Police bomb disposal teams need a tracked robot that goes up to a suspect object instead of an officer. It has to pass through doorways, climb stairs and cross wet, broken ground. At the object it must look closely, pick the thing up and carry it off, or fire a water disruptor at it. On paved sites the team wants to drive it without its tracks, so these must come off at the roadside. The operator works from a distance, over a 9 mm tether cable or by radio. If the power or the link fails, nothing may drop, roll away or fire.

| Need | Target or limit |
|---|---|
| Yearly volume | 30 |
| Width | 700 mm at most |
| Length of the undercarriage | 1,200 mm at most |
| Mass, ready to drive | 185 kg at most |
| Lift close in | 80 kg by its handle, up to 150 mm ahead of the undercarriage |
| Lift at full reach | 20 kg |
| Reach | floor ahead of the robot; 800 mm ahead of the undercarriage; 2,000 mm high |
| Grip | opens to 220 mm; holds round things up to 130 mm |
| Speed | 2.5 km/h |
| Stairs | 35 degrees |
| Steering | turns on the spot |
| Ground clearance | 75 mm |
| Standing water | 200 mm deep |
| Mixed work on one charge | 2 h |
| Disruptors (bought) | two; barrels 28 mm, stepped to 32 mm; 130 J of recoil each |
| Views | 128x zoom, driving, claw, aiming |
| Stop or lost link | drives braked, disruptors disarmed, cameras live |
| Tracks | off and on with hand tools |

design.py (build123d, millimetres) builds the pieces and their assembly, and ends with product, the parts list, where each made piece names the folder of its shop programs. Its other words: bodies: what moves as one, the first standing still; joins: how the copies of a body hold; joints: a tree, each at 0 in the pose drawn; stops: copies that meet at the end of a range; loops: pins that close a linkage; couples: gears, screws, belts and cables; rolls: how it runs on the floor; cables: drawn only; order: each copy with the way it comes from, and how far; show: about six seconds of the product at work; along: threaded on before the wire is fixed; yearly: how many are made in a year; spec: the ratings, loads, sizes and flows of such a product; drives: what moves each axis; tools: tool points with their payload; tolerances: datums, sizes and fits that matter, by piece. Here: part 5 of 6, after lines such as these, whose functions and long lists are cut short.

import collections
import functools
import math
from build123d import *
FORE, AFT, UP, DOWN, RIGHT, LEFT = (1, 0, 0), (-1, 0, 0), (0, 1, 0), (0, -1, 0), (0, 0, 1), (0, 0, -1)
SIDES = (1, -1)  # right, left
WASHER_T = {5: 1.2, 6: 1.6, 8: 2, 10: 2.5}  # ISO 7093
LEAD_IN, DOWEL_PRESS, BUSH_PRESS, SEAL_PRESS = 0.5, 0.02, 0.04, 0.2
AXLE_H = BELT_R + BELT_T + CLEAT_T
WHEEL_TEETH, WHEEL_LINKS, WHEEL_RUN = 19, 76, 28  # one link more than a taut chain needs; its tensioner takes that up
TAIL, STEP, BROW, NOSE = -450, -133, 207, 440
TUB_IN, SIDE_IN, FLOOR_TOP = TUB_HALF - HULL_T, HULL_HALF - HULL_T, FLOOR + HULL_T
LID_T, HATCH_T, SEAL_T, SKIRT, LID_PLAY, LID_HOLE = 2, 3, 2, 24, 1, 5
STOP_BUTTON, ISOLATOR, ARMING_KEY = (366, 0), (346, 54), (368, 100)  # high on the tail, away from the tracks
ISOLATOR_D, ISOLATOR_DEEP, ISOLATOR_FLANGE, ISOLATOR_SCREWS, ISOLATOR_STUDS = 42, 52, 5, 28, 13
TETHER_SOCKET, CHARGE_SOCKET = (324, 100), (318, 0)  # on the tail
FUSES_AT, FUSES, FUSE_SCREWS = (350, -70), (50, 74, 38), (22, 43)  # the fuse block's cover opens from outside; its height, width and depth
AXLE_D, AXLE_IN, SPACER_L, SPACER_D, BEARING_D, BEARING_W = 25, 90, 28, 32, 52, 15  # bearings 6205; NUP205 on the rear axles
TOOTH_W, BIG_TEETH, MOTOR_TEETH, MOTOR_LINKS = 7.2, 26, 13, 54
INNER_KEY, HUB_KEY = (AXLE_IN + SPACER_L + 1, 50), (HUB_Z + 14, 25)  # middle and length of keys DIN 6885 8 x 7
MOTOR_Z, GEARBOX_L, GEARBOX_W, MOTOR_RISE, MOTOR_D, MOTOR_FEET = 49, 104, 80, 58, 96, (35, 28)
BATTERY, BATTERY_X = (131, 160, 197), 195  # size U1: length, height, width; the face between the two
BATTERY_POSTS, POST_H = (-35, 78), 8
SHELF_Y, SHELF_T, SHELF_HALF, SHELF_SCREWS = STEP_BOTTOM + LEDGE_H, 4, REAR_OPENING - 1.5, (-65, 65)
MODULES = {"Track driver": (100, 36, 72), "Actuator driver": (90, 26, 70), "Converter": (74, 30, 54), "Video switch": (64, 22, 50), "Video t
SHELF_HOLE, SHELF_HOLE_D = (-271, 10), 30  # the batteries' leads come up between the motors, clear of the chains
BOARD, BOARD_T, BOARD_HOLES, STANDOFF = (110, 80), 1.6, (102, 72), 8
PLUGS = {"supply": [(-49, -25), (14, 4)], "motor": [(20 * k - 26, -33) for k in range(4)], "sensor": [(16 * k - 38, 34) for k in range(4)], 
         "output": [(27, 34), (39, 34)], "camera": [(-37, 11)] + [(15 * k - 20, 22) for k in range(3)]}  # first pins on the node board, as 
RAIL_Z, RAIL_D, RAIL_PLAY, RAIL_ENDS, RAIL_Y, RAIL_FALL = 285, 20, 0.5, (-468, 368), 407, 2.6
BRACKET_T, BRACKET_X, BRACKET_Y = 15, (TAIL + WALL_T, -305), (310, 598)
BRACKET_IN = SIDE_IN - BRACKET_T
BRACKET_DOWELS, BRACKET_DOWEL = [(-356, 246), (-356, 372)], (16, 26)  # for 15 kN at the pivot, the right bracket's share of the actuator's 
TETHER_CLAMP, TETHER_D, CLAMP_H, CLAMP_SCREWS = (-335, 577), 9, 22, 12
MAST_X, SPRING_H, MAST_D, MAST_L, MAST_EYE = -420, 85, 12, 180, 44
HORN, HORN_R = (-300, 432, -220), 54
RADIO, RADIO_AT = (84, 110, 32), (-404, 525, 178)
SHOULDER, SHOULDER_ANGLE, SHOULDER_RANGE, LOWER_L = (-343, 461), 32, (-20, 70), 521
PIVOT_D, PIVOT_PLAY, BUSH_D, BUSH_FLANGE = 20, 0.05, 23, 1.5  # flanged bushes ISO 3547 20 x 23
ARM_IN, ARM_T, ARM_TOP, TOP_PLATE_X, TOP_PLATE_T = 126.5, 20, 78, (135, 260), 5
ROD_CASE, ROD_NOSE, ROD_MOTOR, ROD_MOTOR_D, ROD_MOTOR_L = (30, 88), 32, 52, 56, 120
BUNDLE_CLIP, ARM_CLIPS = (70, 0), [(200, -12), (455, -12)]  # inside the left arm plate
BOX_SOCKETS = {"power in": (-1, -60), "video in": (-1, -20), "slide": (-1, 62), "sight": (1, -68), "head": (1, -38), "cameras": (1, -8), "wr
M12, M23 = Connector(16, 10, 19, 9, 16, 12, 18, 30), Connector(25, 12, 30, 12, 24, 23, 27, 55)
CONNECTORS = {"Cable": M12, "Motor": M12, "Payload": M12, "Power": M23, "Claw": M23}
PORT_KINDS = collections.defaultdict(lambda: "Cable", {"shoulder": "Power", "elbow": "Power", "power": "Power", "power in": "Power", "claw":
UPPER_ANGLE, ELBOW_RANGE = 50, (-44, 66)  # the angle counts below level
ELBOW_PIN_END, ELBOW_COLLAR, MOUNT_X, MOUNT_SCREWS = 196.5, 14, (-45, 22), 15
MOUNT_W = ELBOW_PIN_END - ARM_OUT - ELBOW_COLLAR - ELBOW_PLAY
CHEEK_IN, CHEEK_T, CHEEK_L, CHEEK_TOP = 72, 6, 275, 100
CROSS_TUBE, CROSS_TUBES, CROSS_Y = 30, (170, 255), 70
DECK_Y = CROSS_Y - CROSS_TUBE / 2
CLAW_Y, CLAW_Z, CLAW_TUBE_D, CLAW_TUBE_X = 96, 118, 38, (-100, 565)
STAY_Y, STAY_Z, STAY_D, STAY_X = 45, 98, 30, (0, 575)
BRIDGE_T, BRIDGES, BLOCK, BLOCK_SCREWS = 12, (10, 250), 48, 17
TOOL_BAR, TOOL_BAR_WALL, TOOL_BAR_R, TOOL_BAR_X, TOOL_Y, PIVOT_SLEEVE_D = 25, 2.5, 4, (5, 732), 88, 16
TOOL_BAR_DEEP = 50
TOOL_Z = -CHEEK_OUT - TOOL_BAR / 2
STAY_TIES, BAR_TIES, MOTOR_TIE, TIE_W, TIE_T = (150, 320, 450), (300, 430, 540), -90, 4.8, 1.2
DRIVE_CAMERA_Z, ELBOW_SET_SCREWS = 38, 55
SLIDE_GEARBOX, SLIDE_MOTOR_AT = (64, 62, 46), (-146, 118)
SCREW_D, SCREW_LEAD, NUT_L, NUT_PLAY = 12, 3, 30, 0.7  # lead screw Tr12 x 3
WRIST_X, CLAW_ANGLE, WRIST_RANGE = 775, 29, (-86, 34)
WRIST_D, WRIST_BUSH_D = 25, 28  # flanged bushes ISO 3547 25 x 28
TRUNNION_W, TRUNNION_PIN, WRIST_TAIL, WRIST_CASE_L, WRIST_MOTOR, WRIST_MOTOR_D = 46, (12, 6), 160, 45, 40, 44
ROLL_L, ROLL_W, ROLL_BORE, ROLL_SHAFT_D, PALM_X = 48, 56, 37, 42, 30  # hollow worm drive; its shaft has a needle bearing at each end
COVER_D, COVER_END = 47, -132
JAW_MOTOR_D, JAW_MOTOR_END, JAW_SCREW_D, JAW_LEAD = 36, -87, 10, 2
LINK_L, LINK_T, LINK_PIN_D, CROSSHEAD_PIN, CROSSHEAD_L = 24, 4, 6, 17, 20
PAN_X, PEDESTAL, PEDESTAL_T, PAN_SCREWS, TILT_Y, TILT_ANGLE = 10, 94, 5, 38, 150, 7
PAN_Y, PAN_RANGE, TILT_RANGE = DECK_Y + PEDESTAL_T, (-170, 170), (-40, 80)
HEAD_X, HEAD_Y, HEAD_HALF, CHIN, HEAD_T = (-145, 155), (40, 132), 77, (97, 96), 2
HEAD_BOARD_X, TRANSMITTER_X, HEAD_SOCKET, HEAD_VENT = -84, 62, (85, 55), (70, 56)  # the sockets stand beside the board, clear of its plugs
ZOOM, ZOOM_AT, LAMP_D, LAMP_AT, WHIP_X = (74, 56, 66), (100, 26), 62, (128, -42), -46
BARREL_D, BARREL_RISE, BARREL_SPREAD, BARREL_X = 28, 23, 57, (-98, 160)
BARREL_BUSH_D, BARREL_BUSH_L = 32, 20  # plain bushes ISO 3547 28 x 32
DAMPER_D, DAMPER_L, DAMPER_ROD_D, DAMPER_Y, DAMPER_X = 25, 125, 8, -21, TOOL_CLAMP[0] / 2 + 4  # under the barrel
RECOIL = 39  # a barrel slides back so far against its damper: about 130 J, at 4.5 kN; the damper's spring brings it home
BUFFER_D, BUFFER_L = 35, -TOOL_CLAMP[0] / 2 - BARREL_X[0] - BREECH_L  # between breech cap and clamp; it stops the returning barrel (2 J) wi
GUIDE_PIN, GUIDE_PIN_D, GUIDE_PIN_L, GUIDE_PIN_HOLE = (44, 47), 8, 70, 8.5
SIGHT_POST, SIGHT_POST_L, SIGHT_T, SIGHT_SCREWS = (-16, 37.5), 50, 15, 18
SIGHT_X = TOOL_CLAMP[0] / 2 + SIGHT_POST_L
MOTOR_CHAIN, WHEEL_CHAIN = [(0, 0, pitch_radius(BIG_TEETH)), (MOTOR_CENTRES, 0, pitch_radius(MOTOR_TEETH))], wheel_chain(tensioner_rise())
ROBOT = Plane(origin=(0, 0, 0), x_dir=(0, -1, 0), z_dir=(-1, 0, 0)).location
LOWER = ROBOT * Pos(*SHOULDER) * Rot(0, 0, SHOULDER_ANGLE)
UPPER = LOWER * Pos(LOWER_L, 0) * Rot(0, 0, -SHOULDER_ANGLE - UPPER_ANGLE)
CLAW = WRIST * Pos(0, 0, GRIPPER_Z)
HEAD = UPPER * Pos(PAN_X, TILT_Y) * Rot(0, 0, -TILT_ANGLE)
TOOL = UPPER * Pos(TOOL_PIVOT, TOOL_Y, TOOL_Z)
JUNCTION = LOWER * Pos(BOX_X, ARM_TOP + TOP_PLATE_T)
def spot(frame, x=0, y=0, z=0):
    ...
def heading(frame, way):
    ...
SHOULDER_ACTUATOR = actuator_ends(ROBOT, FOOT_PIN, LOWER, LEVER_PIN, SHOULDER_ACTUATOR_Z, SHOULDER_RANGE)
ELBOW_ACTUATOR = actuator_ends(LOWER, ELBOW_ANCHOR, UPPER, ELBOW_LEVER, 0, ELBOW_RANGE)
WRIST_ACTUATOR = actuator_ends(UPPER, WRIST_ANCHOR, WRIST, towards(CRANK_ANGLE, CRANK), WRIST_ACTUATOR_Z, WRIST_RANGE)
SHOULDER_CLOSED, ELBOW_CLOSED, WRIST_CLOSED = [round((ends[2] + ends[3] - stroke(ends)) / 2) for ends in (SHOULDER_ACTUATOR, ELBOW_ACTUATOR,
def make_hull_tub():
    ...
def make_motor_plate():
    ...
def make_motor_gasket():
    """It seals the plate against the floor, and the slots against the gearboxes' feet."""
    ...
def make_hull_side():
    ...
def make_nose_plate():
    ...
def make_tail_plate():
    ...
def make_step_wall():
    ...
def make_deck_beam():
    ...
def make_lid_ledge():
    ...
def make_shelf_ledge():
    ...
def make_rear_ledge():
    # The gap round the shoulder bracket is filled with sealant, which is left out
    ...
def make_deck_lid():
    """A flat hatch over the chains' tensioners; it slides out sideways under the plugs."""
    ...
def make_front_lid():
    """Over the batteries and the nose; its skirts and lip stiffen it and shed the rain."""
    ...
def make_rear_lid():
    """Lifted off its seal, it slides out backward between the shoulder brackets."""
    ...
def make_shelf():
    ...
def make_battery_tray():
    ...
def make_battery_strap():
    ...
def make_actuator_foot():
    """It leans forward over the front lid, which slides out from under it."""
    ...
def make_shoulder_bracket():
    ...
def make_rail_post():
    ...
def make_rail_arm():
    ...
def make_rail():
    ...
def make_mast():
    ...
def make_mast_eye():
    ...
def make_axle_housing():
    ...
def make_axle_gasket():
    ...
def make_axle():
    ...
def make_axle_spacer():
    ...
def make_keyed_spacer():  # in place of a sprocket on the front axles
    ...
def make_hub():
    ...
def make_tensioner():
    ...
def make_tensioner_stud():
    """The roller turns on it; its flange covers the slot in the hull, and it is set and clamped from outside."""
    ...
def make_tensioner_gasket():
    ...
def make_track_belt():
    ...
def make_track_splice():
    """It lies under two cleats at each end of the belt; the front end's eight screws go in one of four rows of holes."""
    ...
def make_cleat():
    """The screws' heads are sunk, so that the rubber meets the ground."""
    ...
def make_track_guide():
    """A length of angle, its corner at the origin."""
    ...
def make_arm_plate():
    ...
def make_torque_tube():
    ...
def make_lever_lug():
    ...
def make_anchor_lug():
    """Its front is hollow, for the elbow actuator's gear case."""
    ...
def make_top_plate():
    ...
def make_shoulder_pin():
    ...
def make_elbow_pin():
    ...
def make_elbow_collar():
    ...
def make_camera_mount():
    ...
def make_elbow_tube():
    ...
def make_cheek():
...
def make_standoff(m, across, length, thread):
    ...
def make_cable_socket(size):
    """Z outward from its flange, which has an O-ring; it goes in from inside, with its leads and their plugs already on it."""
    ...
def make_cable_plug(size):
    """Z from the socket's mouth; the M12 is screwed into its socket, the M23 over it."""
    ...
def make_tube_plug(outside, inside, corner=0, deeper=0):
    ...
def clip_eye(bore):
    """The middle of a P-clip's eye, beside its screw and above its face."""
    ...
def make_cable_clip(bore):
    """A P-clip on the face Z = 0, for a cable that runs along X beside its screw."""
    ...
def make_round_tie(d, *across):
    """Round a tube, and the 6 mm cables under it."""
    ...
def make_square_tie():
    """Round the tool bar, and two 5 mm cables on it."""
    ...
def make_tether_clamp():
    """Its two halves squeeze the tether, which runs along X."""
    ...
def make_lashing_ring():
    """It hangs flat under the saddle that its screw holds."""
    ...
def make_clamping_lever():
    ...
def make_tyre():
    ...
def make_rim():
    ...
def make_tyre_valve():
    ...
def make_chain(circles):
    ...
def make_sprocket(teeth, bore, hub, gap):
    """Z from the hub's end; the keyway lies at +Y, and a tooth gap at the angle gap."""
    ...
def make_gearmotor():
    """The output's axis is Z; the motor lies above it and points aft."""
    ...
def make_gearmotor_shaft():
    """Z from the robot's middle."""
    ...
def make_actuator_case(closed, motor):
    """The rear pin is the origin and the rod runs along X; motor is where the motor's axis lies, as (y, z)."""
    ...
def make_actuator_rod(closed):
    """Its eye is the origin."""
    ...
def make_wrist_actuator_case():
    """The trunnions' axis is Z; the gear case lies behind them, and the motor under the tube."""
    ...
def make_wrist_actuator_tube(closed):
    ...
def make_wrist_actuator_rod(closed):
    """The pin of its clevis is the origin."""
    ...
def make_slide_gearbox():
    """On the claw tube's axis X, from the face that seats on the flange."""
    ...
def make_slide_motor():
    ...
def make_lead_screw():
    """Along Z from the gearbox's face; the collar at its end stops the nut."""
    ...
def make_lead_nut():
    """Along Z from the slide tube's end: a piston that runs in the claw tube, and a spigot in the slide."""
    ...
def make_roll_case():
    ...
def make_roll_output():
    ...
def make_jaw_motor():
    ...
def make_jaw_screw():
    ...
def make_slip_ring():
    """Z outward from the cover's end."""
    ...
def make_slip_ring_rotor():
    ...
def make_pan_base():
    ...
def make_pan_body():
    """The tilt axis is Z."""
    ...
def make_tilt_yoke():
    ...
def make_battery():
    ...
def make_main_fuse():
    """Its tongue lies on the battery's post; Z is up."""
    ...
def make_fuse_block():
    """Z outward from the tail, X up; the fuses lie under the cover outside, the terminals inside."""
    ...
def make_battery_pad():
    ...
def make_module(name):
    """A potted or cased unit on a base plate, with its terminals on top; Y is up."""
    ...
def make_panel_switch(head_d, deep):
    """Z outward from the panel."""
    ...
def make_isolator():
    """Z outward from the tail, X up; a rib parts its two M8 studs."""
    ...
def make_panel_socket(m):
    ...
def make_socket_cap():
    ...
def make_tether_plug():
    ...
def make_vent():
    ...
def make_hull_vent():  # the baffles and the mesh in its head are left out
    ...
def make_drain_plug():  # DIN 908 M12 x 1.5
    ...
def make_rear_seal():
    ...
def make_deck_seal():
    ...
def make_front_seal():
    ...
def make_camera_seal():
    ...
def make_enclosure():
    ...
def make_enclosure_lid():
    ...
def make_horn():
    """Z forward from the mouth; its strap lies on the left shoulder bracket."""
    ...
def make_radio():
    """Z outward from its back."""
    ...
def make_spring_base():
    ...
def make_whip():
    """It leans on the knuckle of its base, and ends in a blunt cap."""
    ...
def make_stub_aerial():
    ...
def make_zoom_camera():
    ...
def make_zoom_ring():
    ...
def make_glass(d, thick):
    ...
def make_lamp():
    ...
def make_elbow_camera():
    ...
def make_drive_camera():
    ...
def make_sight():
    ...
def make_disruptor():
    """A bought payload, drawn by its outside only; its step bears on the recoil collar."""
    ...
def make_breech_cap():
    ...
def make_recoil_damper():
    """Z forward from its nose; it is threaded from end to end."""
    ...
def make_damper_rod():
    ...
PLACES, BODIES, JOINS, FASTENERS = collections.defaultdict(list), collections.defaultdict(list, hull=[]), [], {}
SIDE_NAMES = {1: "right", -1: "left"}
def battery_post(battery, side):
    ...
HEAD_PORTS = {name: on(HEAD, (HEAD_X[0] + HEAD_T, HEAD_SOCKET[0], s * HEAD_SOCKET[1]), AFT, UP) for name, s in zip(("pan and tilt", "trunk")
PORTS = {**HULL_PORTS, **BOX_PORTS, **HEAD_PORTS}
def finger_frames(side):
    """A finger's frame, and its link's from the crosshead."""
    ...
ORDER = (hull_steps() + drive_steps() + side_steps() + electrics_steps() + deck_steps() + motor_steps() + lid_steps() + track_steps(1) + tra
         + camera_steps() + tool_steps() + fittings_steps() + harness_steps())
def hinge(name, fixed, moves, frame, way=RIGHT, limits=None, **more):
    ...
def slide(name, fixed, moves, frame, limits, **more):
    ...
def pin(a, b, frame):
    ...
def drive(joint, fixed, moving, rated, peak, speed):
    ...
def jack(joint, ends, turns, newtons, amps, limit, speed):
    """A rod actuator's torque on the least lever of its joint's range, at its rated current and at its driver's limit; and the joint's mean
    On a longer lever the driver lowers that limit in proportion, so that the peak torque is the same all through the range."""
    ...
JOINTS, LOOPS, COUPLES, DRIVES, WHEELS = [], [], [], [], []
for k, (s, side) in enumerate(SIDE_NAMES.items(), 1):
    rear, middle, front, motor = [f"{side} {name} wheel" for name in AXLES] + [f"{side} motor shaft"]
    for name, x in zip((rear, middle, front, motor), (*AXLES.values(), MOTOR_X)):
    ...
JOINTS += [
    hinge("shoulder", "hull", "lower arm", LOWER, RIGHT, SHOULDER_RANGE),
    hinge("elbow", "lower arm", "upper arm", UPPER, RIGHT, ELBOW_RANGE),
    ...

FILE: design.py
for name, fixed, moved, (place, length, shortest, longest, _) in (("shoulder", "hull", "lower arm", SHOULDER_ACTUATOR), ("elbow", "lower arm", "upper arm", ELBOW_ACTUATOR), ("wrist", "slide", "wrist", WRIST_ACTUATOR)):
    JOINTS += [hinge(f"{name} actuator", fixed, f"{name} actuator", place), slide(f"{name} rod", f"{name} actuator", f"{name} rod", place, (shortest - length - 1, longest - length + 1))]
    LOOPS.append(pin(f"{name} rod", moved, place * Pos(length, 0)))
for s, side in SIDE_NAMES.items():
    finger, link = finger_frames(s)
    JOINTS += [hinge(f"{side} finger", "claw", f"{side} finger", finger, LEFT), hinge(f"{side} link", "crosshead", f"{side} link", link)]
    LOOPS.append(pin(f"{side} link", f"{side} finger", link * Pos(LINK_L, 0)))
    JOINTS.append(slide(f"{side} recoil", "upper arm", f"{side} barrel", TOOL * Pos(0, BARREL_RISE, s * BARREL_SPREAD), (-RECOIL, 0), holds_by=[f"{part}-{SIDES.index(s) + 1}" for part in ("Recoil damper", "Damper rod")]))
COUPLES += [{"follows": "lead screw", "drive": "extension", "ratio": -360 / SCREW_LEAD, "between": ["Lead screw-1", "Lead nut-1"], "unit": True},
            {"follows": "jaw screw", "drive": "grip", "ratio": -360 / JAW_LEAD, "between": ["Jaw screw-1", "Crosshead-1"]}]
DRIVES += [
    jack("shoulder", SHOULDER_ACTUATOR, SHOULDER_RANGE, 16000, 12, 15, 8),
    jack("elbow", ELBOW_ACTUATOR, ELBOW_RANGE, 16000, 12, 15, 8),
    drive("extension", "Slide gearbox-1", "Lead screw-1", 1600, 1900, 15),
    jack("wrist", WRIST_ACTUATOR, WRIST_RANGE, 6500, 4.5, 5.5, 7),
    drive("claw roll", "Roll drive-1", "Roll output-1", 20, 40, 36),
    drive("grip", "Jaw motor-1", "Jaw screw-1", 3200, 4800, 2.7),
    drive("pan", "Pan base-1", "Pan body-1", 5, 10, 20),
    drive("tilt", "Pan body-1", "Tilt yoke-1", 5, 10, 20),
]


def cable(d, *legs, finish="black rubber"):
    """Each leg is a body, a frame and points in it; a point may have a way, else it takes it from its neighbours."""
    points = [(body, Vector(*spot(frame, *p[:3])), p[3:] and heading(frame, p[3])) for body, frame, *row in legs for p in row]
    through = []
    for k, (body, point, way) in enumerate(points):
        before, after = points[max(k - 1, 0)][1], points[min(k + 1, len(points) - 1)][1]
        way = way or sum((v.normalized() for v in (point - before, after - point) if v.length), Vector()).normalized()
        through.append([body, list(point), [round(v, 4) for v in way]])
    return {"d": d, "finish": finish, "through": through}


def inside(d, *points, finish="black rubber"):
    return cable(d, ("hull", ROBOT, *points), finish=finish)


def lead(d, start, end, high, frame=ROBOT, finish="black rubber"):
    """A lead in the hull, the junction box or the camera head, which arches from one terminal to another at a height."""
    body = ("hull", "lower arm", "camera head")[[ROBOT, JUNCTION, HEAD].index(frame)]
    arch = [(start[0] + t * (end[0] - start[0]), high, start[2] + t * (end[2] - start[2])) for t in (0.25, 0.75)]
    return cable(d, (body, frame, start, *arch, into(end)), finish=finish)


def at(frame, place, way=RIGHT):
    """A place as a point of a frame, with the way in which a cable leaves it."""
    place = frame.inverse() * place
    return (*place.position, heading(place, way))


def into(point):
    return (*point[:3], [-v for v in point[3]])


def terminal(name, end, across=0, copy=0, frame=ROBOT):
    """A point on the terminals at one end of a module."""
    length, high, _ = MODULES[name]
    return at(frame, PLACES[name][copy] * Pos(end * (length / 2 - 15), high, across), UP)


def post(battery, side):
    return at(ROBOT, battery_post(battery, side) * Pos(0, 0, 3))


def fuse(row, across):
    """Behind the fuse block: its drive bank (1), its standing and camera banks (0) and its negative bus (-1); beside them the two ends of the charging way (0.4, -0.4)."""
    return (TAIL + FUSES[2], FUSES_AT[0] + 15 * row, FUSES_AT[1] + across, FORE)


def behind(point, up=0, across=0, deep=45):
    """A terminal of a switch or socket on the tail."""
    return (TAIL + deep, point[0] + up, point[1] + across, FORE)


def lug(side):
    """The cable lug on the isolator's battery stud (1) or its switched stud (-1)."""
    return (TAIL + ISOLATOR_DEEP - 12, ISOLATOR[0] + 7.5, ISOLATOR[1] + side * ISOLATOR_STUDS, UP)


def plug(frame, kind, k=0):
    """The top of a plug on the node board in the hull, the junction box or the camera head."""
    x, y = PLUGS[kind][k]
    return at(frame, PLACES["Node board"][[ROBOT, JUNCTION, HEAD].index(frame)] * Pos(x, -y, BOARD_T + 8))


def port(frame, name, outside=False):
    """The back of a cable socket, or the tail of the plug in it."""
    place, size = PORTS[name], CONNECTORS[PORT_KINDS[name]]
    return at(frame, place * Pos(0, 0, size.out + size.plug_l)) if outside else at(frame, place * Pos(0, 0, -size.inside), LEFT)


def over_shoulder(name, x, z):
    """From the step wall in a free loop to a place (x, z) in the eye of the clip by the shoulder."""
    start, (beside, above) = port(ROBOT, name, True), clip_eye(20)
    x, z = BUNDLE_CLIP[0] - beside + x, above - ARM_IN + z
    return ("hull", ROBOT, start, (start[0] + 45, 400, start[2]), (start[0] + 5, 452, (start[2] + z) / 2), (-170, 432, z), (-240, 425, z)), ("lower arm", LOWER, (x, -8, z, UP), (x, 8, z, UP))


def over_elbow(name, z):
    """From the junction box into the free loop behind the elbow."""
    over_box = [(62, 142, z - 9), (100, 178, z - 5), (200, 182, z), (300, 162, z)] if BOX_SOCKETS[name][0] < 0 else []
    return ("lower arm", LOWER, port(LOWER, name, True), *over_box, (385, 135, z), (460, 118, z))


def clipped(point):
    beside, above = clip_eye(5)
    return (point[0], point[1] + beside, above - ARM_IN, FORE)


def to_slide(name, z, s):
    """Through the cheek's window and the ties under the stay, into the loop that gives the slide its stroke."""
    y, tied = STAY_Y - STAY_D / 2 - 3, STAY_Z + 3 * s
    first, second, third = [(x, y, tied, FORE) for x in STAY_TIES]
    return over_elbow(name, z), ("upper arm", UPPER, (-62, -4, z), (-15, 38, z), (45 - 6 * s, 38, z + 6), (88 - 8 * s, 32, CHEEK_IN + 3), first, (BRIDGES[1] + BRIDGE_T / 2, y - 9, tied, FORE), second, third,
                                 (505, 0, tied - 4), (492, -68, tied - 4), (420, -110, tied + 16), (358, -74, tied + 42))


def on_bar(s):
    return [(x, TOOL_Y + TOOL_BAR / 2 + 2.5, TOOL_Z + 2.5 * s, FORE) for x in BAR_TIES]


def under_shelf(z):
    """From the batteries between the motors, and up through the shelf."""
    return (10, 288, z), (-90, 272, z, AFT), (SHELF_HOLE[0] + 28, 272, SHELF_HOLE[1] + z, AFT), (SHELF_HOLE[0], SHELF_Y + 6, SHELF_HOLE[1] + z, UP)


# Rails: 24 V from two 12 V 35 Ah batteries in series, through the main fuse on the post (100 A) and the key isolator, in 16 mm2; all returns meet on the fuse block's negative bus.
# Drive rail, 24 V 100 A, behind the contactor and the drive bank of fuses: two track drivers (60 A each, 10 mm2; motor 26 A, 52 A peak, in 6 mm2, with brake and encoder),
#   the actuator driver (40 A, 6 mm2; shoulder and elbow 12 A each, 15 A at most, each with its brake output and potentiometer), the arm's trunk (20 A, 2.5 mm2) to its two node boards, and the payload (5 A).
# The actuator driver sets each current limit from that actuator's potentiometer, to 15 A x least lever / present lever: 10.5 to 15 A at the shoulder (1,270 N m),
#   4.7 to 15 A at the elbow (950 N m, which the slide and the roll drive bear). Without a sound reading it keeps to the lower figure.
# Standing rail, 24 V, through the standing bank: the converter (7.5 A) and the hull's node board (5 A) with the contactor's coil and the horn.
# Charging: the socket feeds the isolator's battery stud through a diode and a fuse (15 A) that belong to neither bank, so the robot is charged switched off, and the socket's contacts are dead.
# Camera rail, 12 V 8 A from the converter, through the camera bank: the radio (1 A), and the video switch (2 A) with, by the video trunk and the boards' camera plugs, four cameras and the transmitter.
# Stop: the stop button's first contact lies in the contactor's coil circuit, in series with an output of the hull's node board, which drops it
#   when the link is lost. The contactor's auxiliary contact opens the enable inputs of the three drivers, so the brakes close even while the motors feed the rail.
#   The cameras stay on. The arm's sensors are absolute, so no axis needs homing after a stop.
# Bus: tether, radio, node boards, drivers, video switch, payload switch and zoom camera share an RS-485 bus, by which the camera is chosen and zoomed.
# The junction box's board drives the slide (limit 5 A), claw roll (3.5 A), jaws (3.1 A, through the slip ring) and wrist (5.5 A), reads their sensors and switches the laser;
#   the camera head's board drives pan, tilt and the lamp, and is fed through the pan unit's slip ring. The three boards are alike, so some plugs of each stay spare.
# Payload: its supply passes the contactor, the stop button's second contact and the arming key, so a stop or a lost link takes it away, and the payload switch wakes disarmed;
#   its return goes to the negative bus, and its two isolated outputs have a socket and a cable of their own, shared with nothing.
# Ways used: shoulder and elbow 2 x 15 A, brake 2, potentiometer 3, and the trunk 2 x 20 A, bus 3 (M23 power); claw 4 x 3.5 A, sensors 8 (M23, 12 ways); wrist and slide 2 x 5.5 A,
#   potentiometer 3 (M12 L); payload 4 (M12 T); all others 12 at most, with each supply (2 A at most) on a pair of contacts (M12 A).
# Most cables have several cores; behind a socket they are drawn as thin leads to their plugs. The horn's audio pair from the tether is left out
LIVE = "red rubber"
CABLES = [
    # Supply
    inside(8, post(1, -1), (BATTERY_X + BATTERY_POSTS[0], 308, 0), into(post(-1, 1)), finish=LIVE),
    inside(8, at(ROBOT, battery_post(1, 1) * Pos(-36, 0, 8), AFT), (120, 294, 45), *under_shelf(5), (-280, 362, 48), (-325, 384, 66), (-384, 384, 67), into(lug(1)), finish=LIVE),
    inside(8, post(-1, -1), (62, 304, -48), *under_shelf(-5), (-295, 338, -12), (-350, 336, -36), into(fuse(-1, 28))),
    lead(8, lug(-1), terminal("Contactor", 1, 6), 384, finish=LIVE),
    inside(8, terminal("Contactor", -1, -8), (-352, 386, 2), (-372, 374, -34), into(fuse(1, 28)), finish=LIVE),
    inside(5, behind(ISOLATOR, 0, -ISOLATOR_STUDS, ISOLATOR_DEEP), (-378, 348, 18), (-384, 350, -22), into(fuse(0, 28)), finish=LIVE),
    inside(4, behind(CHARGE_SOCKET, 0, -4, 20), (-404, 322, -18), (-388, 332, -70), (-394, 342, -98), into(fuse(-0.4, -33)), finish=LIVE),
    inside(4, fuse(0.4, -33), (-388, 358, -90), (-368, 362, -20), (-366, 362, 40), (-378, 350, 64), into(behind(ISOLATOR, 0, ISOLATOR_STUDS, ISOLATOR_DEEP)), finish=LIVE),
    inside(4, behind(CHARGE_SOCKET, 0, 4, 20), (-395, 322, -10), (-390, 332, -42), into(fuse(-1, 16))),
    *[lead(7, fuse(row, 10 * s - 18), terminal("Track driver", -1, -12 * s - 5 * row, k), 376 + 7 * row, finish=finish) for k, s in enumerate(SIDES) for row, finish in ((1, LIVE), (-1, "black rubber"))],
    *[lead(6, fuse(row, 14), terminal("Actuator driver", -1, 5 * row - 12), 356 + 6 * row, finish=finish) for row, finish in ((1, LIVE), (-1, "black rubber"))],
    lead(6, fuse(1, -18), port(ROBOT, "power"), 378),
    lead(5, fuse(0, 4), terminal("Converter", 1, -10), 366),
    inside(5, fuse(0, -8), (-394, 340, -64), into(plug(ROBOT, "supply"))),
    inside(4, terminal("Converter", -1, -10), (-334, 351, 65), (-342, 359, 27), (-369, 342, -24), into(fuse(0, 16))),
    inside(4, fuse(0, -16), (-373, 328, -47), (-371, 327, -4), (-372, 327, 43), (-371, 331, 102), into(terminal("Video switch", 1, 10))),
    inside(4, fuse(0, -24), (-373, 355, -43), (-380, 336, -10), (-383, 333, 65), (-409, 349, 134), into(port(ROBOT, "radio"))),
    # Motors of the tracks, shoulder and elbow
    *[inside(11, terminal("Track driver", -1, 14 * s, k), (-246, 368, 126 * s), (-262, 330, 141 * s, DOWN), (-274, 286, 132 * s), (-280, AXLE_H + MOTOR_RISE + 34, s * (MOTOR_Z + 34), (0, -0.6, -0.8 * s))) for k, s in enumerate(SIDES)],
    inside(7, terminal("Actuator driver", 1, 15), (-198, 358, 55), (-192, 366, 108), into(port(ROBOT, "shoulder"))),
    inside(7, terminal("Actuator driver", 1, -15), (-198, 358, -46), (-192, 366, -88), into(port(ROBOT, "elbow"))),
    cable(7, ("hull", ROBOT, port(ROBOT, "shoulder", True), (-15, 384, 134), (0, 432, 137)), ("shoulder actuator", SHOULDER_ACTUATOR[0], (sum(ROD_CASE) / 2, -ROD_MOTOR, ROD_MOTOR_D / 2 + 1, LEFT))),
    cable(7, *over_shoulder("elbow", 4, -4), ("lower arm", LOWER, (84, 52, -112)), ("elbow actuator", ELBOW_ACTUATOR[0], (sum(ROD_CASE) / 2, 0, -ROD_MOTOR - ROD_MOTOR_D / 2 - 1, RIGHT))),
    # Stop circuit, bus and video in the hull
    inside(4, plug(ROBOT, "output", 0), (-335, 345, -60), (-378, 358, -8), into(behind(STOP_BUTTON, -4, -4))),
    lead(4, behind(STOP_BUTTON, 4, -4), terminal("Contactor", -1, 8), 374),
    inside(3, terminal("Contactor", 1, -2), (-266, 376, 57), (-253, 370, 59), into(terminal("Track driver", -1, -25))),
    lead(3, terminal("Contactor", 1, -7), terminal("Actuator driver", -1, 20), 364),
    inside(3, terminal("Contactor", 1, -12), (-276, 366, -14), (-259, 353, -39), into(terminal("Track driver", -1, 25, 1))),
    inside(4, behind(TETHER_SOCKET, 3, deep=20), (-395, 340, 94), (-362, 372, 70), (-338, 372, 12), (-305, 360, -35), into(plug(ROBOT, "bus", 1))),
    inside(5, behind(TETHER_SOCKET, 0, 4, 20), (-412, 332, 102), into(terminal("Video switch", -1))),
    lead(4, plug(ROBOT, "bus", 1), terminal("Payload switch", 1, 4), 340),
    lead(4, terminal("Payload switch", 1, -4), terminal("Track driver", 1, -15, 1), 348),
    lead(4, terminal("Track driver", 1, 15, 1), terminal("Actuator driver", 1, -25), 344),
    lead(4, terminal("Actuator driver", 1, 25), terminal("Track driver", 1, -15), 344),
    lead(4, terminal("Track driver", 1, 15), terminal("Video switch", 1), 350),
    inside(4, terminal("Video switch", -1, 12), (-408, 352, 124), into(port(ROBOT, "radio"))),
    lead(4, plug(ROBOT, "bus", 0), port(ROBOT, "power"), 352),
    inside(6, terminal("Video switch", 1, -10), (-345, 372, 80), (-290, 382, 40), (-225, 376, -5), (-180, 366, -19), into(port(ROBOT, "video"))),
    lead(4, plug(ROBOT, "output", 1), port(ROBOT, "horn"), 345),
    # Radio, aerials, horn and tether
    inside(6, port(ROBOT, "radio", True), (-520, 366, 165), (-490, 366, 205), (-430, 372, 220), (-388, 394, 204), (RADIO_AT[0] + 22, RADIO_AT[1] - 85, RADIO_AT[2] + 16, UP)),
    inside(4, (RADIO_AT[0] - 28, RADIO_AT[1] + 69, RADIO_AT[2] + 16, UP), (-466, 730, 168), *[(MAST_X - MAST_EYE, BRACKET_Y[1] + SPRING_H + MAST_L + y, BRACKET_IN + BRACKET_T / 2, UP) for y in (-12, 14)]),
    inside(3, at(ROBOT, PLACES["Stub aerial"][0] * Pos(0, 0, -10), LEFT), (360, 240, -150), (250, 285, -156), (-100, 272, -156), (-240, 280, -154), (-288, 330, -138), (-296, 372, -105), (-318, 384, -50), (-345, 386, 60), (-385, 372, 122), into(port(ROBOT, "radio"))),
    inside(4, port(ROBOT, "horn", True), (-520, 400, -160), (-480, 475, -205), (-420, 490, -220), (HORN[0] - 96, HORN[1] + 27, HORN[2], DOWN)),
    inside(TETHER_D, behind(TETHER_SOCKET, deep=-58)[:3] + (AFT,), (-556, 380, 84), (-500, 480, 90), (-482, 565, 150), (-470, 622, 172), (-405, 612, 176),
           *[(TETHER_CLAMP[0] + x, TETHER_CLAMP[1], SIDE_IN + CLAMP_H / 2, FORE) for x in (-15, 15)], (-285, 550, 215), (-300, 455, 330), (-330, 325, 500), (-380, 300, 620), finish="#d8c62e rubber"),
    # Payload
    inside(4, fuse(1, 2), (-386, 366, -56), (-376, 364, -16), (-388, 362, 2), into(behind(STOP_BUTTON, -4, 4)), finish=LIVE),
    inside(4, behind(STOP_BUTTON, 4, 4), (-384, 370, 20), (-380, 370, 80), into(behind(ARMING_KEY, 4)), finish=LIVE),
    inside(4, behind(ARMING_KEY, -4), (-382, 350, 88), (-378, 328, 56), (-378, 326, 15), (-370, 338, -80), into(terminal("Payload switch", -1, 4)), finish=LIVE),
    inside(3, terminal("Payload switch", -1), (-376, 341, -102), (-388, 347, -91), into(fuse(-1, -18))),
    lead(5, terminal("Payload switch", -1, -4), port(ROBOT, "payload"), 378),
    cable(5, *over_shoulder("payload", -3, -6), ("lower arm", LOWER, (75, 40, -121), (135, 18, -121), clipped(ARM_CLIPS[0]), (330, -55, -116), clipped(ARM_CLIPS[1])), ("upper arm", UPPER, (-55, -12, -116), (-35, 62, -112), (90, 112, -98), *on_bar(-1))),
    *[cable(2.5, ("upper arm", UPPER, on_bar(-1)[-1]), ("upper arm", TOOL, (BARREL_X[0] - 30, BARREL_RISE + 18, s * 10), (BARREL_X[0] - 52, BARREL_RISE + 36, s * 32)),
            (f"{side} barrel", TOOL, (BARREL_X[0] - 50, BARREL_RISE + 10, s * (BARREL_SPREAD - 3)), (BARREL_X[0] - 8, BARREL_RISE, s * BARREL_SPREAD, FORE)), finish=LIVE) for s, side in SIDE_NAMES.items()],
    # Trunks to the junction box, and its leads
    *[cable(8, *over_shoulder(name, x, z), ("lower arm", LOWER, (30 + 2 * x, 58, z - 110), (30 + 3 * x, 108, z - 84), into(port(LOWER, f"{name} in", True)))) for name, x, z in (("power", -4, 2), ("video", 3, 4))],
    *[lead(d, plug(JUNCTION, kind, k), port(JUNCTION, name), high, JUNCTION) for d, high, kind, rows in (
        (4, 34, "supply", ((0, "power in"), (1, "head"))), (2.5, 46, "bus", ((0, "power in"), (1, "head"))), (2.5, 42, "camera", enumerate(("video in", "sight", "cameras", "head"))),
        (3, 31, "motor", enumerate(("slide", "claw", "claw", "wrist"))), (2.5, 38, "sensor", enumerate(("slide", "claw", "claw", "wrist"))), (2.5, 44, "output", ((0, "sight"),))) for k, name in rows],
    # Upper arm
    cable(5, over_elbow("sight", -60), ("upper arm", UPPER, (-66, -8, -58), (-20, 42, -58), (110, 98, -62), (210, 110, -80), *on_bar(1), (640, 116, TOOL_Z), (730, 140, TOOL_Z)), ("upper arm", TOOL, (SIGHT_X + SIGHT_T + 12, BARREL_RISE + 15, 0, DOWN))),
    cable(4, over_elbow("cameras", -5), ("upper arm", UPPER, (-58, -6, 9), (-10, 30, 9), (90, 36, 6), (190, 40, 0), (215, 42, 25), (CROSS_TUBES[1] - 20, DECK_Y - 13, DRIVE_CAMERA_Z, FORE))),
    cable(4, ("upper arm", UPPER, (CROSS_TUBES[1] - 20, DECK_Y - 20, DRIVE_CAMERA_Z + 8, AFT), (200, 12, 55), (150, -8, 95), (80, 14, 150), (52, 28, 172), (40, 11, ELBOW_PIN_END - MOUNT_W / 2, DOWN))),
    cable(6, over_elbow("slide", 75), ("upper arm", UPPER, (-110, -10, 88), (-205, -15, 98), (-275, 40, 110), (-250, 98, CLAW_Z), (CLAW_TUBE_X[0] - SLIDE_GEARBOX[0] - 26, CLAW_Y + 6, CLAW_Z, FORE))),
    cable(6, *to_slide("wrist", 40, -1), ("wrist actuator", WRIST_ACTUATOR[0], (-215, -62, -6), (-WRIST_TAIL, -WRIST_MOTOR, 0, FORE))),
    cable(6, *to_slide("claw", 52, 1), ("wrist actuator", WRIST_ACTUATOR[0], (-185, -76, 0), (MOTOR_TIE, -WRIST_MOTOR - WRIST_MOTOR_D / 2 - 3, 0, FORE)), ("slide", UPPER, (600, -45, 140), (640, -80, 105), (605, -45, 68)),
          ("wrist", CLAW, (-150, -50, -8), (-ROLL_L / 2 - 52, -ROLL_W / 2 - 9, -8, FORE))),
    cable(4, ("wrist", CLAW, (-ROLL_L / 2 - 52, -ROLL_W / 2 - 14, -12, AFT), (-150, -42, -10), (-168, -18, -4), (COVER_END - 12, 0, 0, FORE))),
    cable(2, ("claw", CLAW, (JAW_MOTOR_END - 12, 0, 4, RIGHT), (JAW_MOTOR_END - 9, 0, 11, FORE), (JAW_MOTOR_END, 0, 11, FORE))),

    # Camera head: the trunk ends under the pan unit's slip ring, and goes on from its tilt axle, where tilting only twists it
    cable(8, over_elbow("head", -28), ("upper arm", UPPER, (-125, 12, -16), (-78, 36, -6), (-20, 30, -3, FORE), (PAN_X, PAN_Y, 0, UP))),
    *[cable(d, ("camera head", HEAD, port(HEAD, name, True), (-222, 55, HEAD_SOCKET[1] * s), (-180, 24, HEAD_SOCKET[1] * s), (-70, 20, 60 * s), (-14, 4, 68 * s)), ("pan body", HEAD, (0, 0, 36 * s, (0, 0, -s)))) for name, s, d in zip(HEAD_PORTS, SIDES, (6, 8))],
    *[lead(2.5, plug(HEAD, kind, k), port(HEAD, name), 84, HEAD) for name, plugs in (("trunk", (("supply", 0), ("bus", 0), ("camera", 0))), ("pan and tilt", (("motor", 1), ("motor", 2), ("sensor", 1), ("sensor", 2)))) for kind, k in plugs],
    lead(4, plug(HEAD, "camera", 2), terminal("Video transmitter", -1, frame=HEAD), 90, HEAD),
    *[cable(2.5, ("camera head", HEAD, plug(HEAD, kind, k), (20, 98, z), (x - 12, 105, z), (x, HEAD_Y[1], z, UP))) for kind, k, (x, z) in (("camera", 1, ZOOM_AT), ("bus", 1, ZOOM_AT), ("output", 0, LAMP_AT))],
    cable(3, ("camera head", HEAD, terminal("Video transmitter", 1, frame=HEAD), (20, 92, -15), (-32, 98, 0), (WHIP_X, HEAD_Y[1] - 10, 0, UP))),
]


def copies(name, piece):
    return [place * piece for place in PLACES[name]]


if __name__ == "__main__":
    assembly = Compound(children=[
        *copies("Hull tub", make_hull_tub()),  # Hull tub
        *copies("Hull side", make_hull_side()),  # Hull side
        *copies("Nose plate", make_nose_plate()),  # Nose plate
        *copies("Tail plate", make_tail_plate()),  # Tail plate
        *copies("Step wall", make_step_wall()),  # Step wall
        *copies("Shelf ledge", make_shelf_ledge()),  # Shelf ledge
        *copies("Rear ledge", make_rear_ledge()),  # Rear ledge
        *copies("Lid ledge", make_lid_ledge()),  # Lid ledge
        *copies("Deck beam", make_deck_beam()),  # Deck beam
        *copies("Clinch nut M6", make_clinch_nut(6)),  # Clinch nut M6
        *copies("Drain plug", make_drain_plug()),  # Drain plug
        *copies("Axle housing", make_axle_housing()),  # Axle housing
        *copies("Roller bearing outer ring", make_ring(33.6, BEARING_D, BEARING_W)),  # Roller bearing outer ring
        *copies("Roller bearing inner ring", make_ring(AXLE_D, 33.6, BEARING_W)),  # Roller bearing inner ring
        *copies("Axle spacer", make_axle_spacer()),  # Axle spacer
        *copies("Axle", make_axle()),  # Axle
        *copies("Circlip", make_circlip()),  # Circlip
        *copies("Shaft seal", make_shaft_seal()),  # Shaft seal
        *copies("Long key", make_key(8, 7, INNER_KEY[1])),  # Long key
        *copies("Short key", make_key(8, 7, HUB_KEY[1])),  # Short key
        *copies("Axle gasket", make_axle_gasket()),  # Axle gasket
        *copies("Cap screw M8x20 with thread lock", make_cap_screw(8, 20)),  # Cap screw M8x20 with thread lock
        *copies("Wheel sprocket", make_sprocket(WHEEL_TEETH, AXLE_D, 50, -90)),  # Wheel sprocket
        *copies("Big sprocket", make_sprocket(BIG_TEETH, AXLE_D, 50, 90 - 180 / BIG_TEETH)),  # Big sprocket
        *copies("Large washer M10", make_ring(10.5, 30, WASHER_T[10])),  # Large washer M10
        *copies("Button screw M10x20 with thread lock", make_button_screw(10, 20)),  # Button screw M10x20 with thread lock
        *copies("Hub", make_hub()),  # Hub
        *copies("Hub nut", make_hub_nut()),  # Hub nut
        *copies("Motor plate", make_motor_plate()),  # Motor plate
        *copies("Motor gasket", make_motor_gasket()),  # Motor gasket
        *copies("Button screw M6x16 with thread lock", make_button_screw(6, 16)),  # Button screw M6x16 with thread lock
        *copies("Gearmotor", make_gearmotor()),  # Gearmotor
        *copies("Gearmotor shaft", make_gearmotor_shaft()),  # Gearmotor shaft
        *copies("Motor sprocket", make_sprocket(MOTOR_TEETH, 20, 37, 90)),  # Motor sprocket
        *copies("Large washer M8", make_ring(8.4, 24, WASHER_T[8])),  # Large washer M8
        *copies("Button screw M8x16 with thread lock", make_button_screw(8, 16)),  # Button screw M8x16 with thread lock
        *copies("Button screw M8x20 with thread lock", make_button_screw(8, 20)),  # Button screw M8x20 with thread lock
        *copies("Bearing outer ring", make_ring(33.6, BEARING_D, BEARING_W)),  # Bearing outer ring
        *copies("Bearing inner ring", make_ring(AXLE_D, 33.6, BEARING_W)),  # Bearing inner ring
        *copies("Keyed spacer", make_keyed_spacer()),  # Keyed spacer
        *copies("Tensioner stud", make_tensioner_stud()),  # Tensioner stud
        *copies("Tensioner", make_tensioner()),  # Tensioner
        *copies("Tensioner gasket", make_tensioner_gasket()),  # Tensioner gasket
        *copies("Hexagon bolt M10x25 with thread lock", make_hexagon_bolt(10, 25)),  # Hexagon bolt M10x25 with thread lock
        *copies("Motor chain", make_chain(MOTOR_CHAIN)),  # Motor chain
        *copies("Wheel chain", make_chain(WHEEL_CHAIN)),  # Wheel chain
        *copies("Lashing ring", make_lashing_ring()),  # Lashing ring
        *copies("Button screw M8x25", make_button_screw(8, 25)),  # Button screw M8x25
        *copies("Lock nut M8", make_lock_nut(8)),  # Lock nut M8
        *copies("Button screw M4x6 with thread lock", make_button_screw(4, 6)),  # Button screw M4x6 with thread lock
        *copies("Shelf", make_shelf()),  # Shelf
        *copies("Shelf grommet", make_grommet(SHELF_HOLE_D, SHELF_T)),  # Shelf grommet
        *copies("Track driver", make_module("Track driver")),  # Track driver
        *copies("Actuator driver", make_module("Actuator driver")),  # Actuator driver
        *copies("Converter", make_module("Converter")),  # Converter
        *copies("Video switch", make_module("Video switch")),  # Video switch
        *copies("Contactor", make_module("Contactor")),  # Contactor
        *copies("Payload switch", make_module("Payload switch")),  # Payload switch
        *copies("Button screw M4x8 with thread lock", make_button_screw(4, 8)),  # Button screw M4x8 with thread lock
        *copies("Standoff", make_standoff(3, 5.5, STANDOFF, 6)),  # Standoff
        *copies("Node board", make_node_board()),  # Node board
        *copies("Button screw M3x6 with thread lock", make_button_screw(3, 6)),  # Button screw M3x6 with thread lock
        *copies("Button screw M5x12 with thread lock", make_button_screw(5, 12)),  # Button screw M5x12 with thread lock
        *copies("Cable socket", make_cable_socket(M12)),  # Cable socket
        *copies("Motor socket", make_cable_socket(M12)),  # Motor socket
        *copies("Payload socket", make_cable_socket(M12)),  # Payload socket
        *copies("Power socket", make_cable_socket(M23)),  # Power socket
        *copies("Claw socket", make_cable_socket(M23)),  # Claw socket
        *copies("Arming key", make_panel_switch(24, 45)),  # Arming key
        *copies("Panel nut M22", make_panel_nut(22, 27, 5)),  # Panel nut M22
        *copies("Isolator", make_isolator()),  # Isolator
        *copies("Stop button", make_panel_switch(40, 45)),  # Stop button
        *copies("Fuse block", make_fuse_block()),  # Fuse block
        *copies("Panel socket", make_panel_socket(20)),  # Panel socket
        *copies("Charging socket", make_panel_socket(24)),  # Charging socket
        *copies("Socket cap", make_socket_cap()),  # Socket cap
        *copies("Hull vent", make_hull_vent()),  # Hull vent
        *copies("Vent", make_vent()),  # Vent
        *copies("Battery tray", make_battery_tray()),  # Battery tray
        *copies("Battery", make_battery()),  # Battery
        *copies("Battery strap", make_battery_strap()),  # Battery strap
        *copies("Battery pad", make_battery_pad()),  # Battery pad
        *copies("Button screw M6x10 with thread lock", make_button_screw(6, 10)),  # Button screw M6x10 with thread lock
        *copies("Main fuse", make_main_fuse()),  # Main fuse
        *copies("Shoulder bracket", make_shoulder_bracket()),  # Shoulder bracket
        *copies("Dowel 16x26", make_dowel(*BRACKET_DOWEL)),  # Dowel 16x26
        *copies("Dowel 8x20", make_dowel(8, 20)),  # Dowel 8x20
        *copies("Rail post", make_rail_post()),  # Rail post
        *copies("Rail arm", make_rail_arm()),  # Rail arm
        *copies("Cap screw M8x35", make_cap_screw(8, 35)),  # Cap screw M8x35
        *copies("Cap screw M8x40", make_cap_screw(8, 40)),  # Cap screw M8x40
        *copies("Rail", make_rail()),  # Rail
        *copies("Rail plug", make_tube_plug(RAIL_D, RAIL_D - 6)),  # Rail plug
        *copies("Set screw M6x6 with thread lock", make_set_screw(6, 6)),  # Set screw M6x6 with thread lock
        *copies("Rear seal", make_rear_seal()),  # Rear seal
        *copies("Deck seal", make_deck_seal()),  # Deck seal
        *copies("Front seal", make_front_seal()),  # Front seal
        *copies("Lid spacer", make_ring(4.3, 8, SEAL_T)),  # Lid spacer
        *copies("Rear lid", make_rear_lid()),  # Rear lid
        *copies("Deck lid", make_deck_lid()),  # Deck lid
        *copies("Front lid", make_front_lid()),  # Front lid
        *copies("Stub aerial", make_stub_aerial()),  # Stub aerial
        *copies("Lock nut M6", make_lock_nut(6)),  # Lock nut M6
        *copies("Button screw M4x10 with thread lock", make_button_screw(4, 10)),  # Button screw M4x10 with thread lock
        *copies("Track belt", make_track_belt()),  # Track belt
        *copies("Track splice", make_track_splice()),  # Track splice
        *copies("Track guide", make_track_guide()),  # Track guide
        *copies("Cleat", make_cleat()),  # Cleat
        *copies("Track screw", make_track_screw()),  # Track screw
        *copies("Rim", make_rim()),  # Rim
        *copies("Tyre", make_tyre()),  # Tyre
        *copies("Tyre valve", make_tyre_valve()),  # Tyre valve
        *copies("Hexagon bolt M10x16 with thread lock", make_hexagon_bolt(10, 16)),  # Hexagon bolt M10x16 with thread lock
        *copies("Torque tube", make_torque_tube()),  # Torque tube
        *copies("Anchor lug", make_anchor_lug()),  # Anchor lug
        *copies("Lever lug", make_lever_lug()),  # Lever lug
        *copies("Arm plate", make_arm_plate()),  # Arm plate
        *copies("Top plate", make_top_plate()),  # Top plate
        *copies("Long bush", make_bush(PIVOT_D, BUSH_D, ARM_T + BUSH_FLANGE)),  # Long bush
        *copies("Bundle clip", make_cable_clip(20)),  # Bundle clip
        *copies("Cable clip", make_cable_clip(5)),  # Cable clip
        *copies("Enclosure", make_enclosure()),  # Enclosure
        *copies("Button screw M5x8 with thread lock", make_button_screw(5, 8)),  # Button screw M5x8 with thread lock
        *copies("Enclosure lid", make_enclosure_lid()),  # Enclosure lid
        *copies("Button screw M4x12 with thread lock", make_button_screw(4, 12)),  # Button screw M4x12 with thread lock
        *copies("Actuator foot", make_actuator_foot()),  # Actuator foot
        *copies("Cap screw M10x25 with thread lock", make_cap_screw(10, 25)),  # Cap screw M10x25 with thread lock
        *copies("Shoulder actuator", make_actuator_case(SHOULDER_CLOSED, (-ROD_MOTOR, 0))),  # Shoulder actuator
        *copies("Shoulder rod", make_actuator_rod(SHOULDER_CLOSED)),  # Shoulder rod
        *copies("Shoulder screw 12x50", make_shoulder_screw(12, 50)),  # Shoulder screw 12x50
        *copies("Shoulder screw 12x60", make_shoulder_screw(12, 60)),  # Shoulder screw 12x60
        *copies("Lock nut M10", make_lock_nut(10)),  # Lock nut M10
        *copies("Shoulder pin", make_shoulder_pin()),  # Shoulder pin
        *copies("Elbow actuator", make_actuator_case(ELBOW_CLOSED, (0, -ROD_MOTOR))),  # Elbow actuator
        *copies("Elbow rod", make_actuator_rod(ELBOW_CLOSED)),  # Elbow rod
        *copies("Elbow tube", make_elbow_tube()),  # Elbow tube
        *copies("Elbow lug", make_elbow_lug()),  # Elbow lug
        *copies("Cheek", make_cheek()),  # Cheek
        *copies("Cross tube", make_cross_tube()),  # Cross tube
        *copies("Pedestal", make_pedestal()),  # Pedestal
        *copies("Bridge", make_bridge()),  # Bridge
        *copies("Claw tube", make_claw_tube()),  # Claw tube
        *copies("Stay", make_stay()),  # Stay
        *copies("Nose bridge", make_nose_bridge()),  # Nose bridge
        *copies("Motor flange", make_motor_flange()),  # Motor flange
        *copies("Tool bar", make_tool_bar()),  # Tool bar
        *copies("Pivot sleeve", make_pivot_sleeve()),  # Pivot sleeve
        *copies("Bar plug", make_tube_plug(TOOL_BAR, TOOL_BAR - 2 * TOOL_BAR_WALL, TOOL_BAR_R, TOOL_BAR_DEEP - TOOL_BAR)),  # Bar plug
        *copies("Stay plug", make_tube_plug(STAY_D, STAY_D - 4)),  # Stay plug
        *copies("Barrel clamp", make_barrel_clamp()),  # Barrel clamp
        *copies("Cap screw M5x20", make_cap_screw(5, 20)),  # Cap screw M5x20
        *copies("Clamping lever", make_clamping_lever()),  # Clamping lever
        *copies("Drive camera", make_drive_camera()),  # Drive camera
        *copies("Button screw M6x40", make_button_screw(6, 40)),  # Button screw M6x40
        *copies("Elbow pin", make_elbow_pin()),  # Elbow pin
        *copies("Elbow collar", make_elbow_collar()),  # Elbow collar
        *copies("Camera mount", make_camera_mount()),  # Camera mount
        *copies("Set screw M8x10 with thread lock", make_set_screw(8, 10)),  # Set screw M8x10 with thread lock
        *copies("Elbow camera", make_elbow_camera()),  # Elbow camera
        *copies("Cap screw M4x12 with thread lock", make_cap_screw(4, 12)),  # Cap screw M4x12 with thread lock
        *copies("Slide gearbox", make_slide_gearbox()),  # Slide gearbox
        *copies("Slide motor", make_slide_motor()),  # Slide motor
        *copies("Lead screw", make_lead_screw()),  # Lead screw
        *copies("Lead nut", make_lead_nut()),  # Lead nut
        *copies("Slide tube", make_slide_tube()),  # Slide tube
        *copies("Cap screw M5x70", make_cap_screw(5, 70)),  # Cap screw M5x70
        *copies("Nose block", make_nose_block()),  # Nose block
        *copies("Cap screw M5x25 with thread lock", make_cap_screw(5, 25)),  # Cap screw M5x25 with thread lock
        *copies("Wrist lug", make_wrist_lug()),  # Wrist lug
        *copies("Shoulder screw 10x40", make_shoulder_screw(10, 40)),  # Shoulder screw 10x40
        *copies("Wrist head", make_wrist_head()),  # Wrist head
        *copies("Shoulder screw 8x25", make_shoulder_screw(8, 25)),  # Shoulder screw 8x25
        *copies("Short bush", make_bush(WRIST_D, WRIST_BUSH_D, 11.5)),  # Short bush
        *copies("Roll drive", make_roll_case()),  # Roll drive
        *copies("Roll output", make_roll_output()),  # Roll output
        *copies("Palm", make_palm()),  # Palm
        *copies("Jaw motor", make_jaw_motor()),  # Jaw motor
        *copies("Jaw screw", make_jaw_screw()),  # Jaw screw
        *copies("Cap screw M3x14", make_cap_screw(3, 14)),  # Cap screw M3x14
        *copies("Cap screw M4x14", make_cap_screw(4, 14)),  # Cap screw M4x14
        *copies("Crosshead", make_crosshead()),  # Crosshead
        *copies("Jaw link", make_jaw_link()),  # Jaw link
        *copies("Finger", make_finger()),  # Finger
        *copies("Dowel 6x24", make_dowel(6, 24)),  # Dowel 6x24
        *copies("Finger pad", make_finger_pad()),  # Finger pad
        *copies("Large washer M5", make_ring(5.3, 15, WASHER_T[5])),  # Large washer M5
        *copies("Button screw M5x10 with thread lock", make_button_screw(5, 10)),  # Button screw M5x10 with thread lock
        *copies("Finger spacer", make_finger_spacer()),  # Finger spacer
        *copies("Dowel 8x40", make_dowel(8, 40)),  # Dowel 8x40
        *copies("Slip ring driver", make_slip_ring_driver()),  # Slip ring driver
        *copies("Motor cover", make_motor_cover()),  # Motor cover
        *copies("Button screw M3x5 with thread lock", make_button_screw(3, 5)),  # Button screw M3x5 with thread lock
        *copies("Slip ring", make_slip_ring()),  # Slip ring
        *copies("Slip ring rotor", make_slip_ring_rotor()),  # Slip ring rotor
        *copies("Wrist shaft", make_wrist_shaft()),  # Wrist shaft
        *copies("Dowel 8x14", make_dowel(8, 14)),  # Dowel 8x14
        *copies("Countersunk screw M5x14 with thread lock", make_countersunk_screw(5, 14)),  # Countersunk screw M5x14 with thread lock
        *copies("Crank", make_crank()),  # Crank
        *copies("Wrist actuator", make_wrist_actuator_case()),  # Wrist actuator
        *copies("Wrist rod", make_wrist_actuator_rod(WRIST_CLOSED)),  # Wrist rod
        *copies("Wrist actuator tube", make_wrist_actuator_tube(WRIST_CLOSED)),  # Wrist actuator tube
        *copies("Pivot screw", make_pivot_screw()),  # Pivot screw
        *copies("Shoulder screw 12x25", make_shoulder_screw(12, 25)),  # Shoulder screw 12x25
        *copies("Pan base", make_pan_base()),  # Pan base
        *copies("Pan body", make_pan_body()),  # Pan body
        *copies("Tilt yoke", make_tilt_yoke()),  # Tilt yoke
        *copies("Camera tray", make_camera_tray()),  # Camera tray
        *copies("Tray side", make_tray_side()),  # Tray side
        *copies("Clinch nut", make_clinch_nut(4)),  # Clinch nut
        *copies("Clinch nut M3", make_clinch_nut(3)),  # Clinch nut M3
        *copies("Video transmitter", make_module("Video transmitter")),  # Video transmitter
        *copies("Gland nut", make_panel_nut(16, 19, 4)),  # Gland nut
        *copies("Gland nut M25", make_panel_nut(25, 30, 4)),  # Gland nut M25
        *copies("Vent nut", make_panel_nut(12, 15, 4)),  # Vent nut
        *copies("Camera cover", make_camera_cover()),  # Camera cover
        *copies("Camera seal", make_camera_seal()),  # Camera seal
        *copies("Zoom camera", make_zoom_camera()),  # Zoom camera
        *copies("Zoom ring", make_zoom_ring()),  # Zoom ring
        *copies("Zoom glass", make_glass(42, 3)),  # Zoom glass
        *copies("Lamp", make_lamp()),  # Lamp
        *copies("Lamp glass", make_glass(LAMP_D - 8, 3)),  # Lamp glass
        *copies("Whip", make_whip()),  # Whip
        *copies("Red disc", make_red_disc()),  # Red disc
        *copies("Tool clamp", make_tool_clamp()),  # Tool clamp
        *copies("Barrel bush", make_ring(BARREL_D, BARREL_BUSH_D + BUSH_PRESS, BARREL_BUSH_L)),  # Barrel bush
        *copies("Recoil damper", make_recoil_damper()),  # Recoil damper
        *copies("Damper rod", make_damper_rod()),  # Damper rod
        *copies("Cap screw M4x30 with thread lock", make_cap_screw(4, 30)),  # Cap screw M4x30 with thread lock
        *copies("Damper nut", make_panel_nut(DAMPER_D, 30, 8)),  # Damper nut
        *copies("Cap screw M10x170", make_cap_screw(10, 170)),  # Cap screw M10x170
        *copies("Disruptor", make_disruptor()),  # Disruptor
        *copies("Recoil collar", make_recoil_collar()),  # Recoil collar
        *copies("Guide pin", make_shoulder_screw(GUIDE_PIN_D, GUIDE_PIN_L)),  # Guide pin
        *copies("Recoil buffer", make_ring(BARREL_D - 0.5, BUFFER_D, BUFFER_L)),  # Recoil buffer
        *copies("Breech cap", make_breech_cap()),  # Breech cap
        *copies("Sight bar", make_sight_bar()),  # Sight bar
        *copies("Sight", make_sight()),  # Sight
        *copies("Cap screw M5x25", make_cap_screw(5, 25)),  # Cap screw M5x25
        *copies("Sight post", make_standoff(6, 10, SIGHT_POST_L, 10)),  # Sight post
        *copies("Cap screw M6x25", make_cap_screw(6, 25)),  # Cap screw M6x25
        *copies("Radio", make_radio()),  # Radio
        *copies("Cap screw M5x35", make_cap_screw(5, 35)),  # Cap screw M5x35
        *copies("Horn", make_horn()),  # Horn
        *copies("Button screw M5x16", make_button_screw(5, 16)),  # Button screw M5x16
        *copies("Spring base", make_spring_base()),  # Spring base
        *copies("Mast", make_mast()),  # Mast
        *copies("Mast eye", make_mast_eye()),  # Mast eye
        *copies("Grommet", make_grommet(11, 3)),  # Grommet
        *copies("Tether clamp", make_tether_clamp()),  # Tether clamp
        *copies("Cap screw M6x35", make_cap_screw(6, 35)),  # Cap screw M6x35
        *copies("Tether plug", make_tether_plug()),  # Tether plug
        *copies("Cable plug", make_cable_plug(M12)),  # Cable plug
        *copies("Motor plug", make_cable_plug(M12)),  # Motor plug
        *copies("Payload plug", make_cable_plug(M12)),  # Payload plug
        *copies("Power plug", make_cable_plug(M23)),  # Power plug
        *copies("Claw plug", make_cable_plug(M23)),  # Claw plug
        *copies("Stay tie", make_round_tie(STAY_D, 3, -3)),  # Stay tie
        *copies("Bar tie", make_square_tie()),  # Bar tie
        *copies("Motor tie", make_round_tie(WRIST_MOTOR_D, 0)),  # Motor tie
    ])
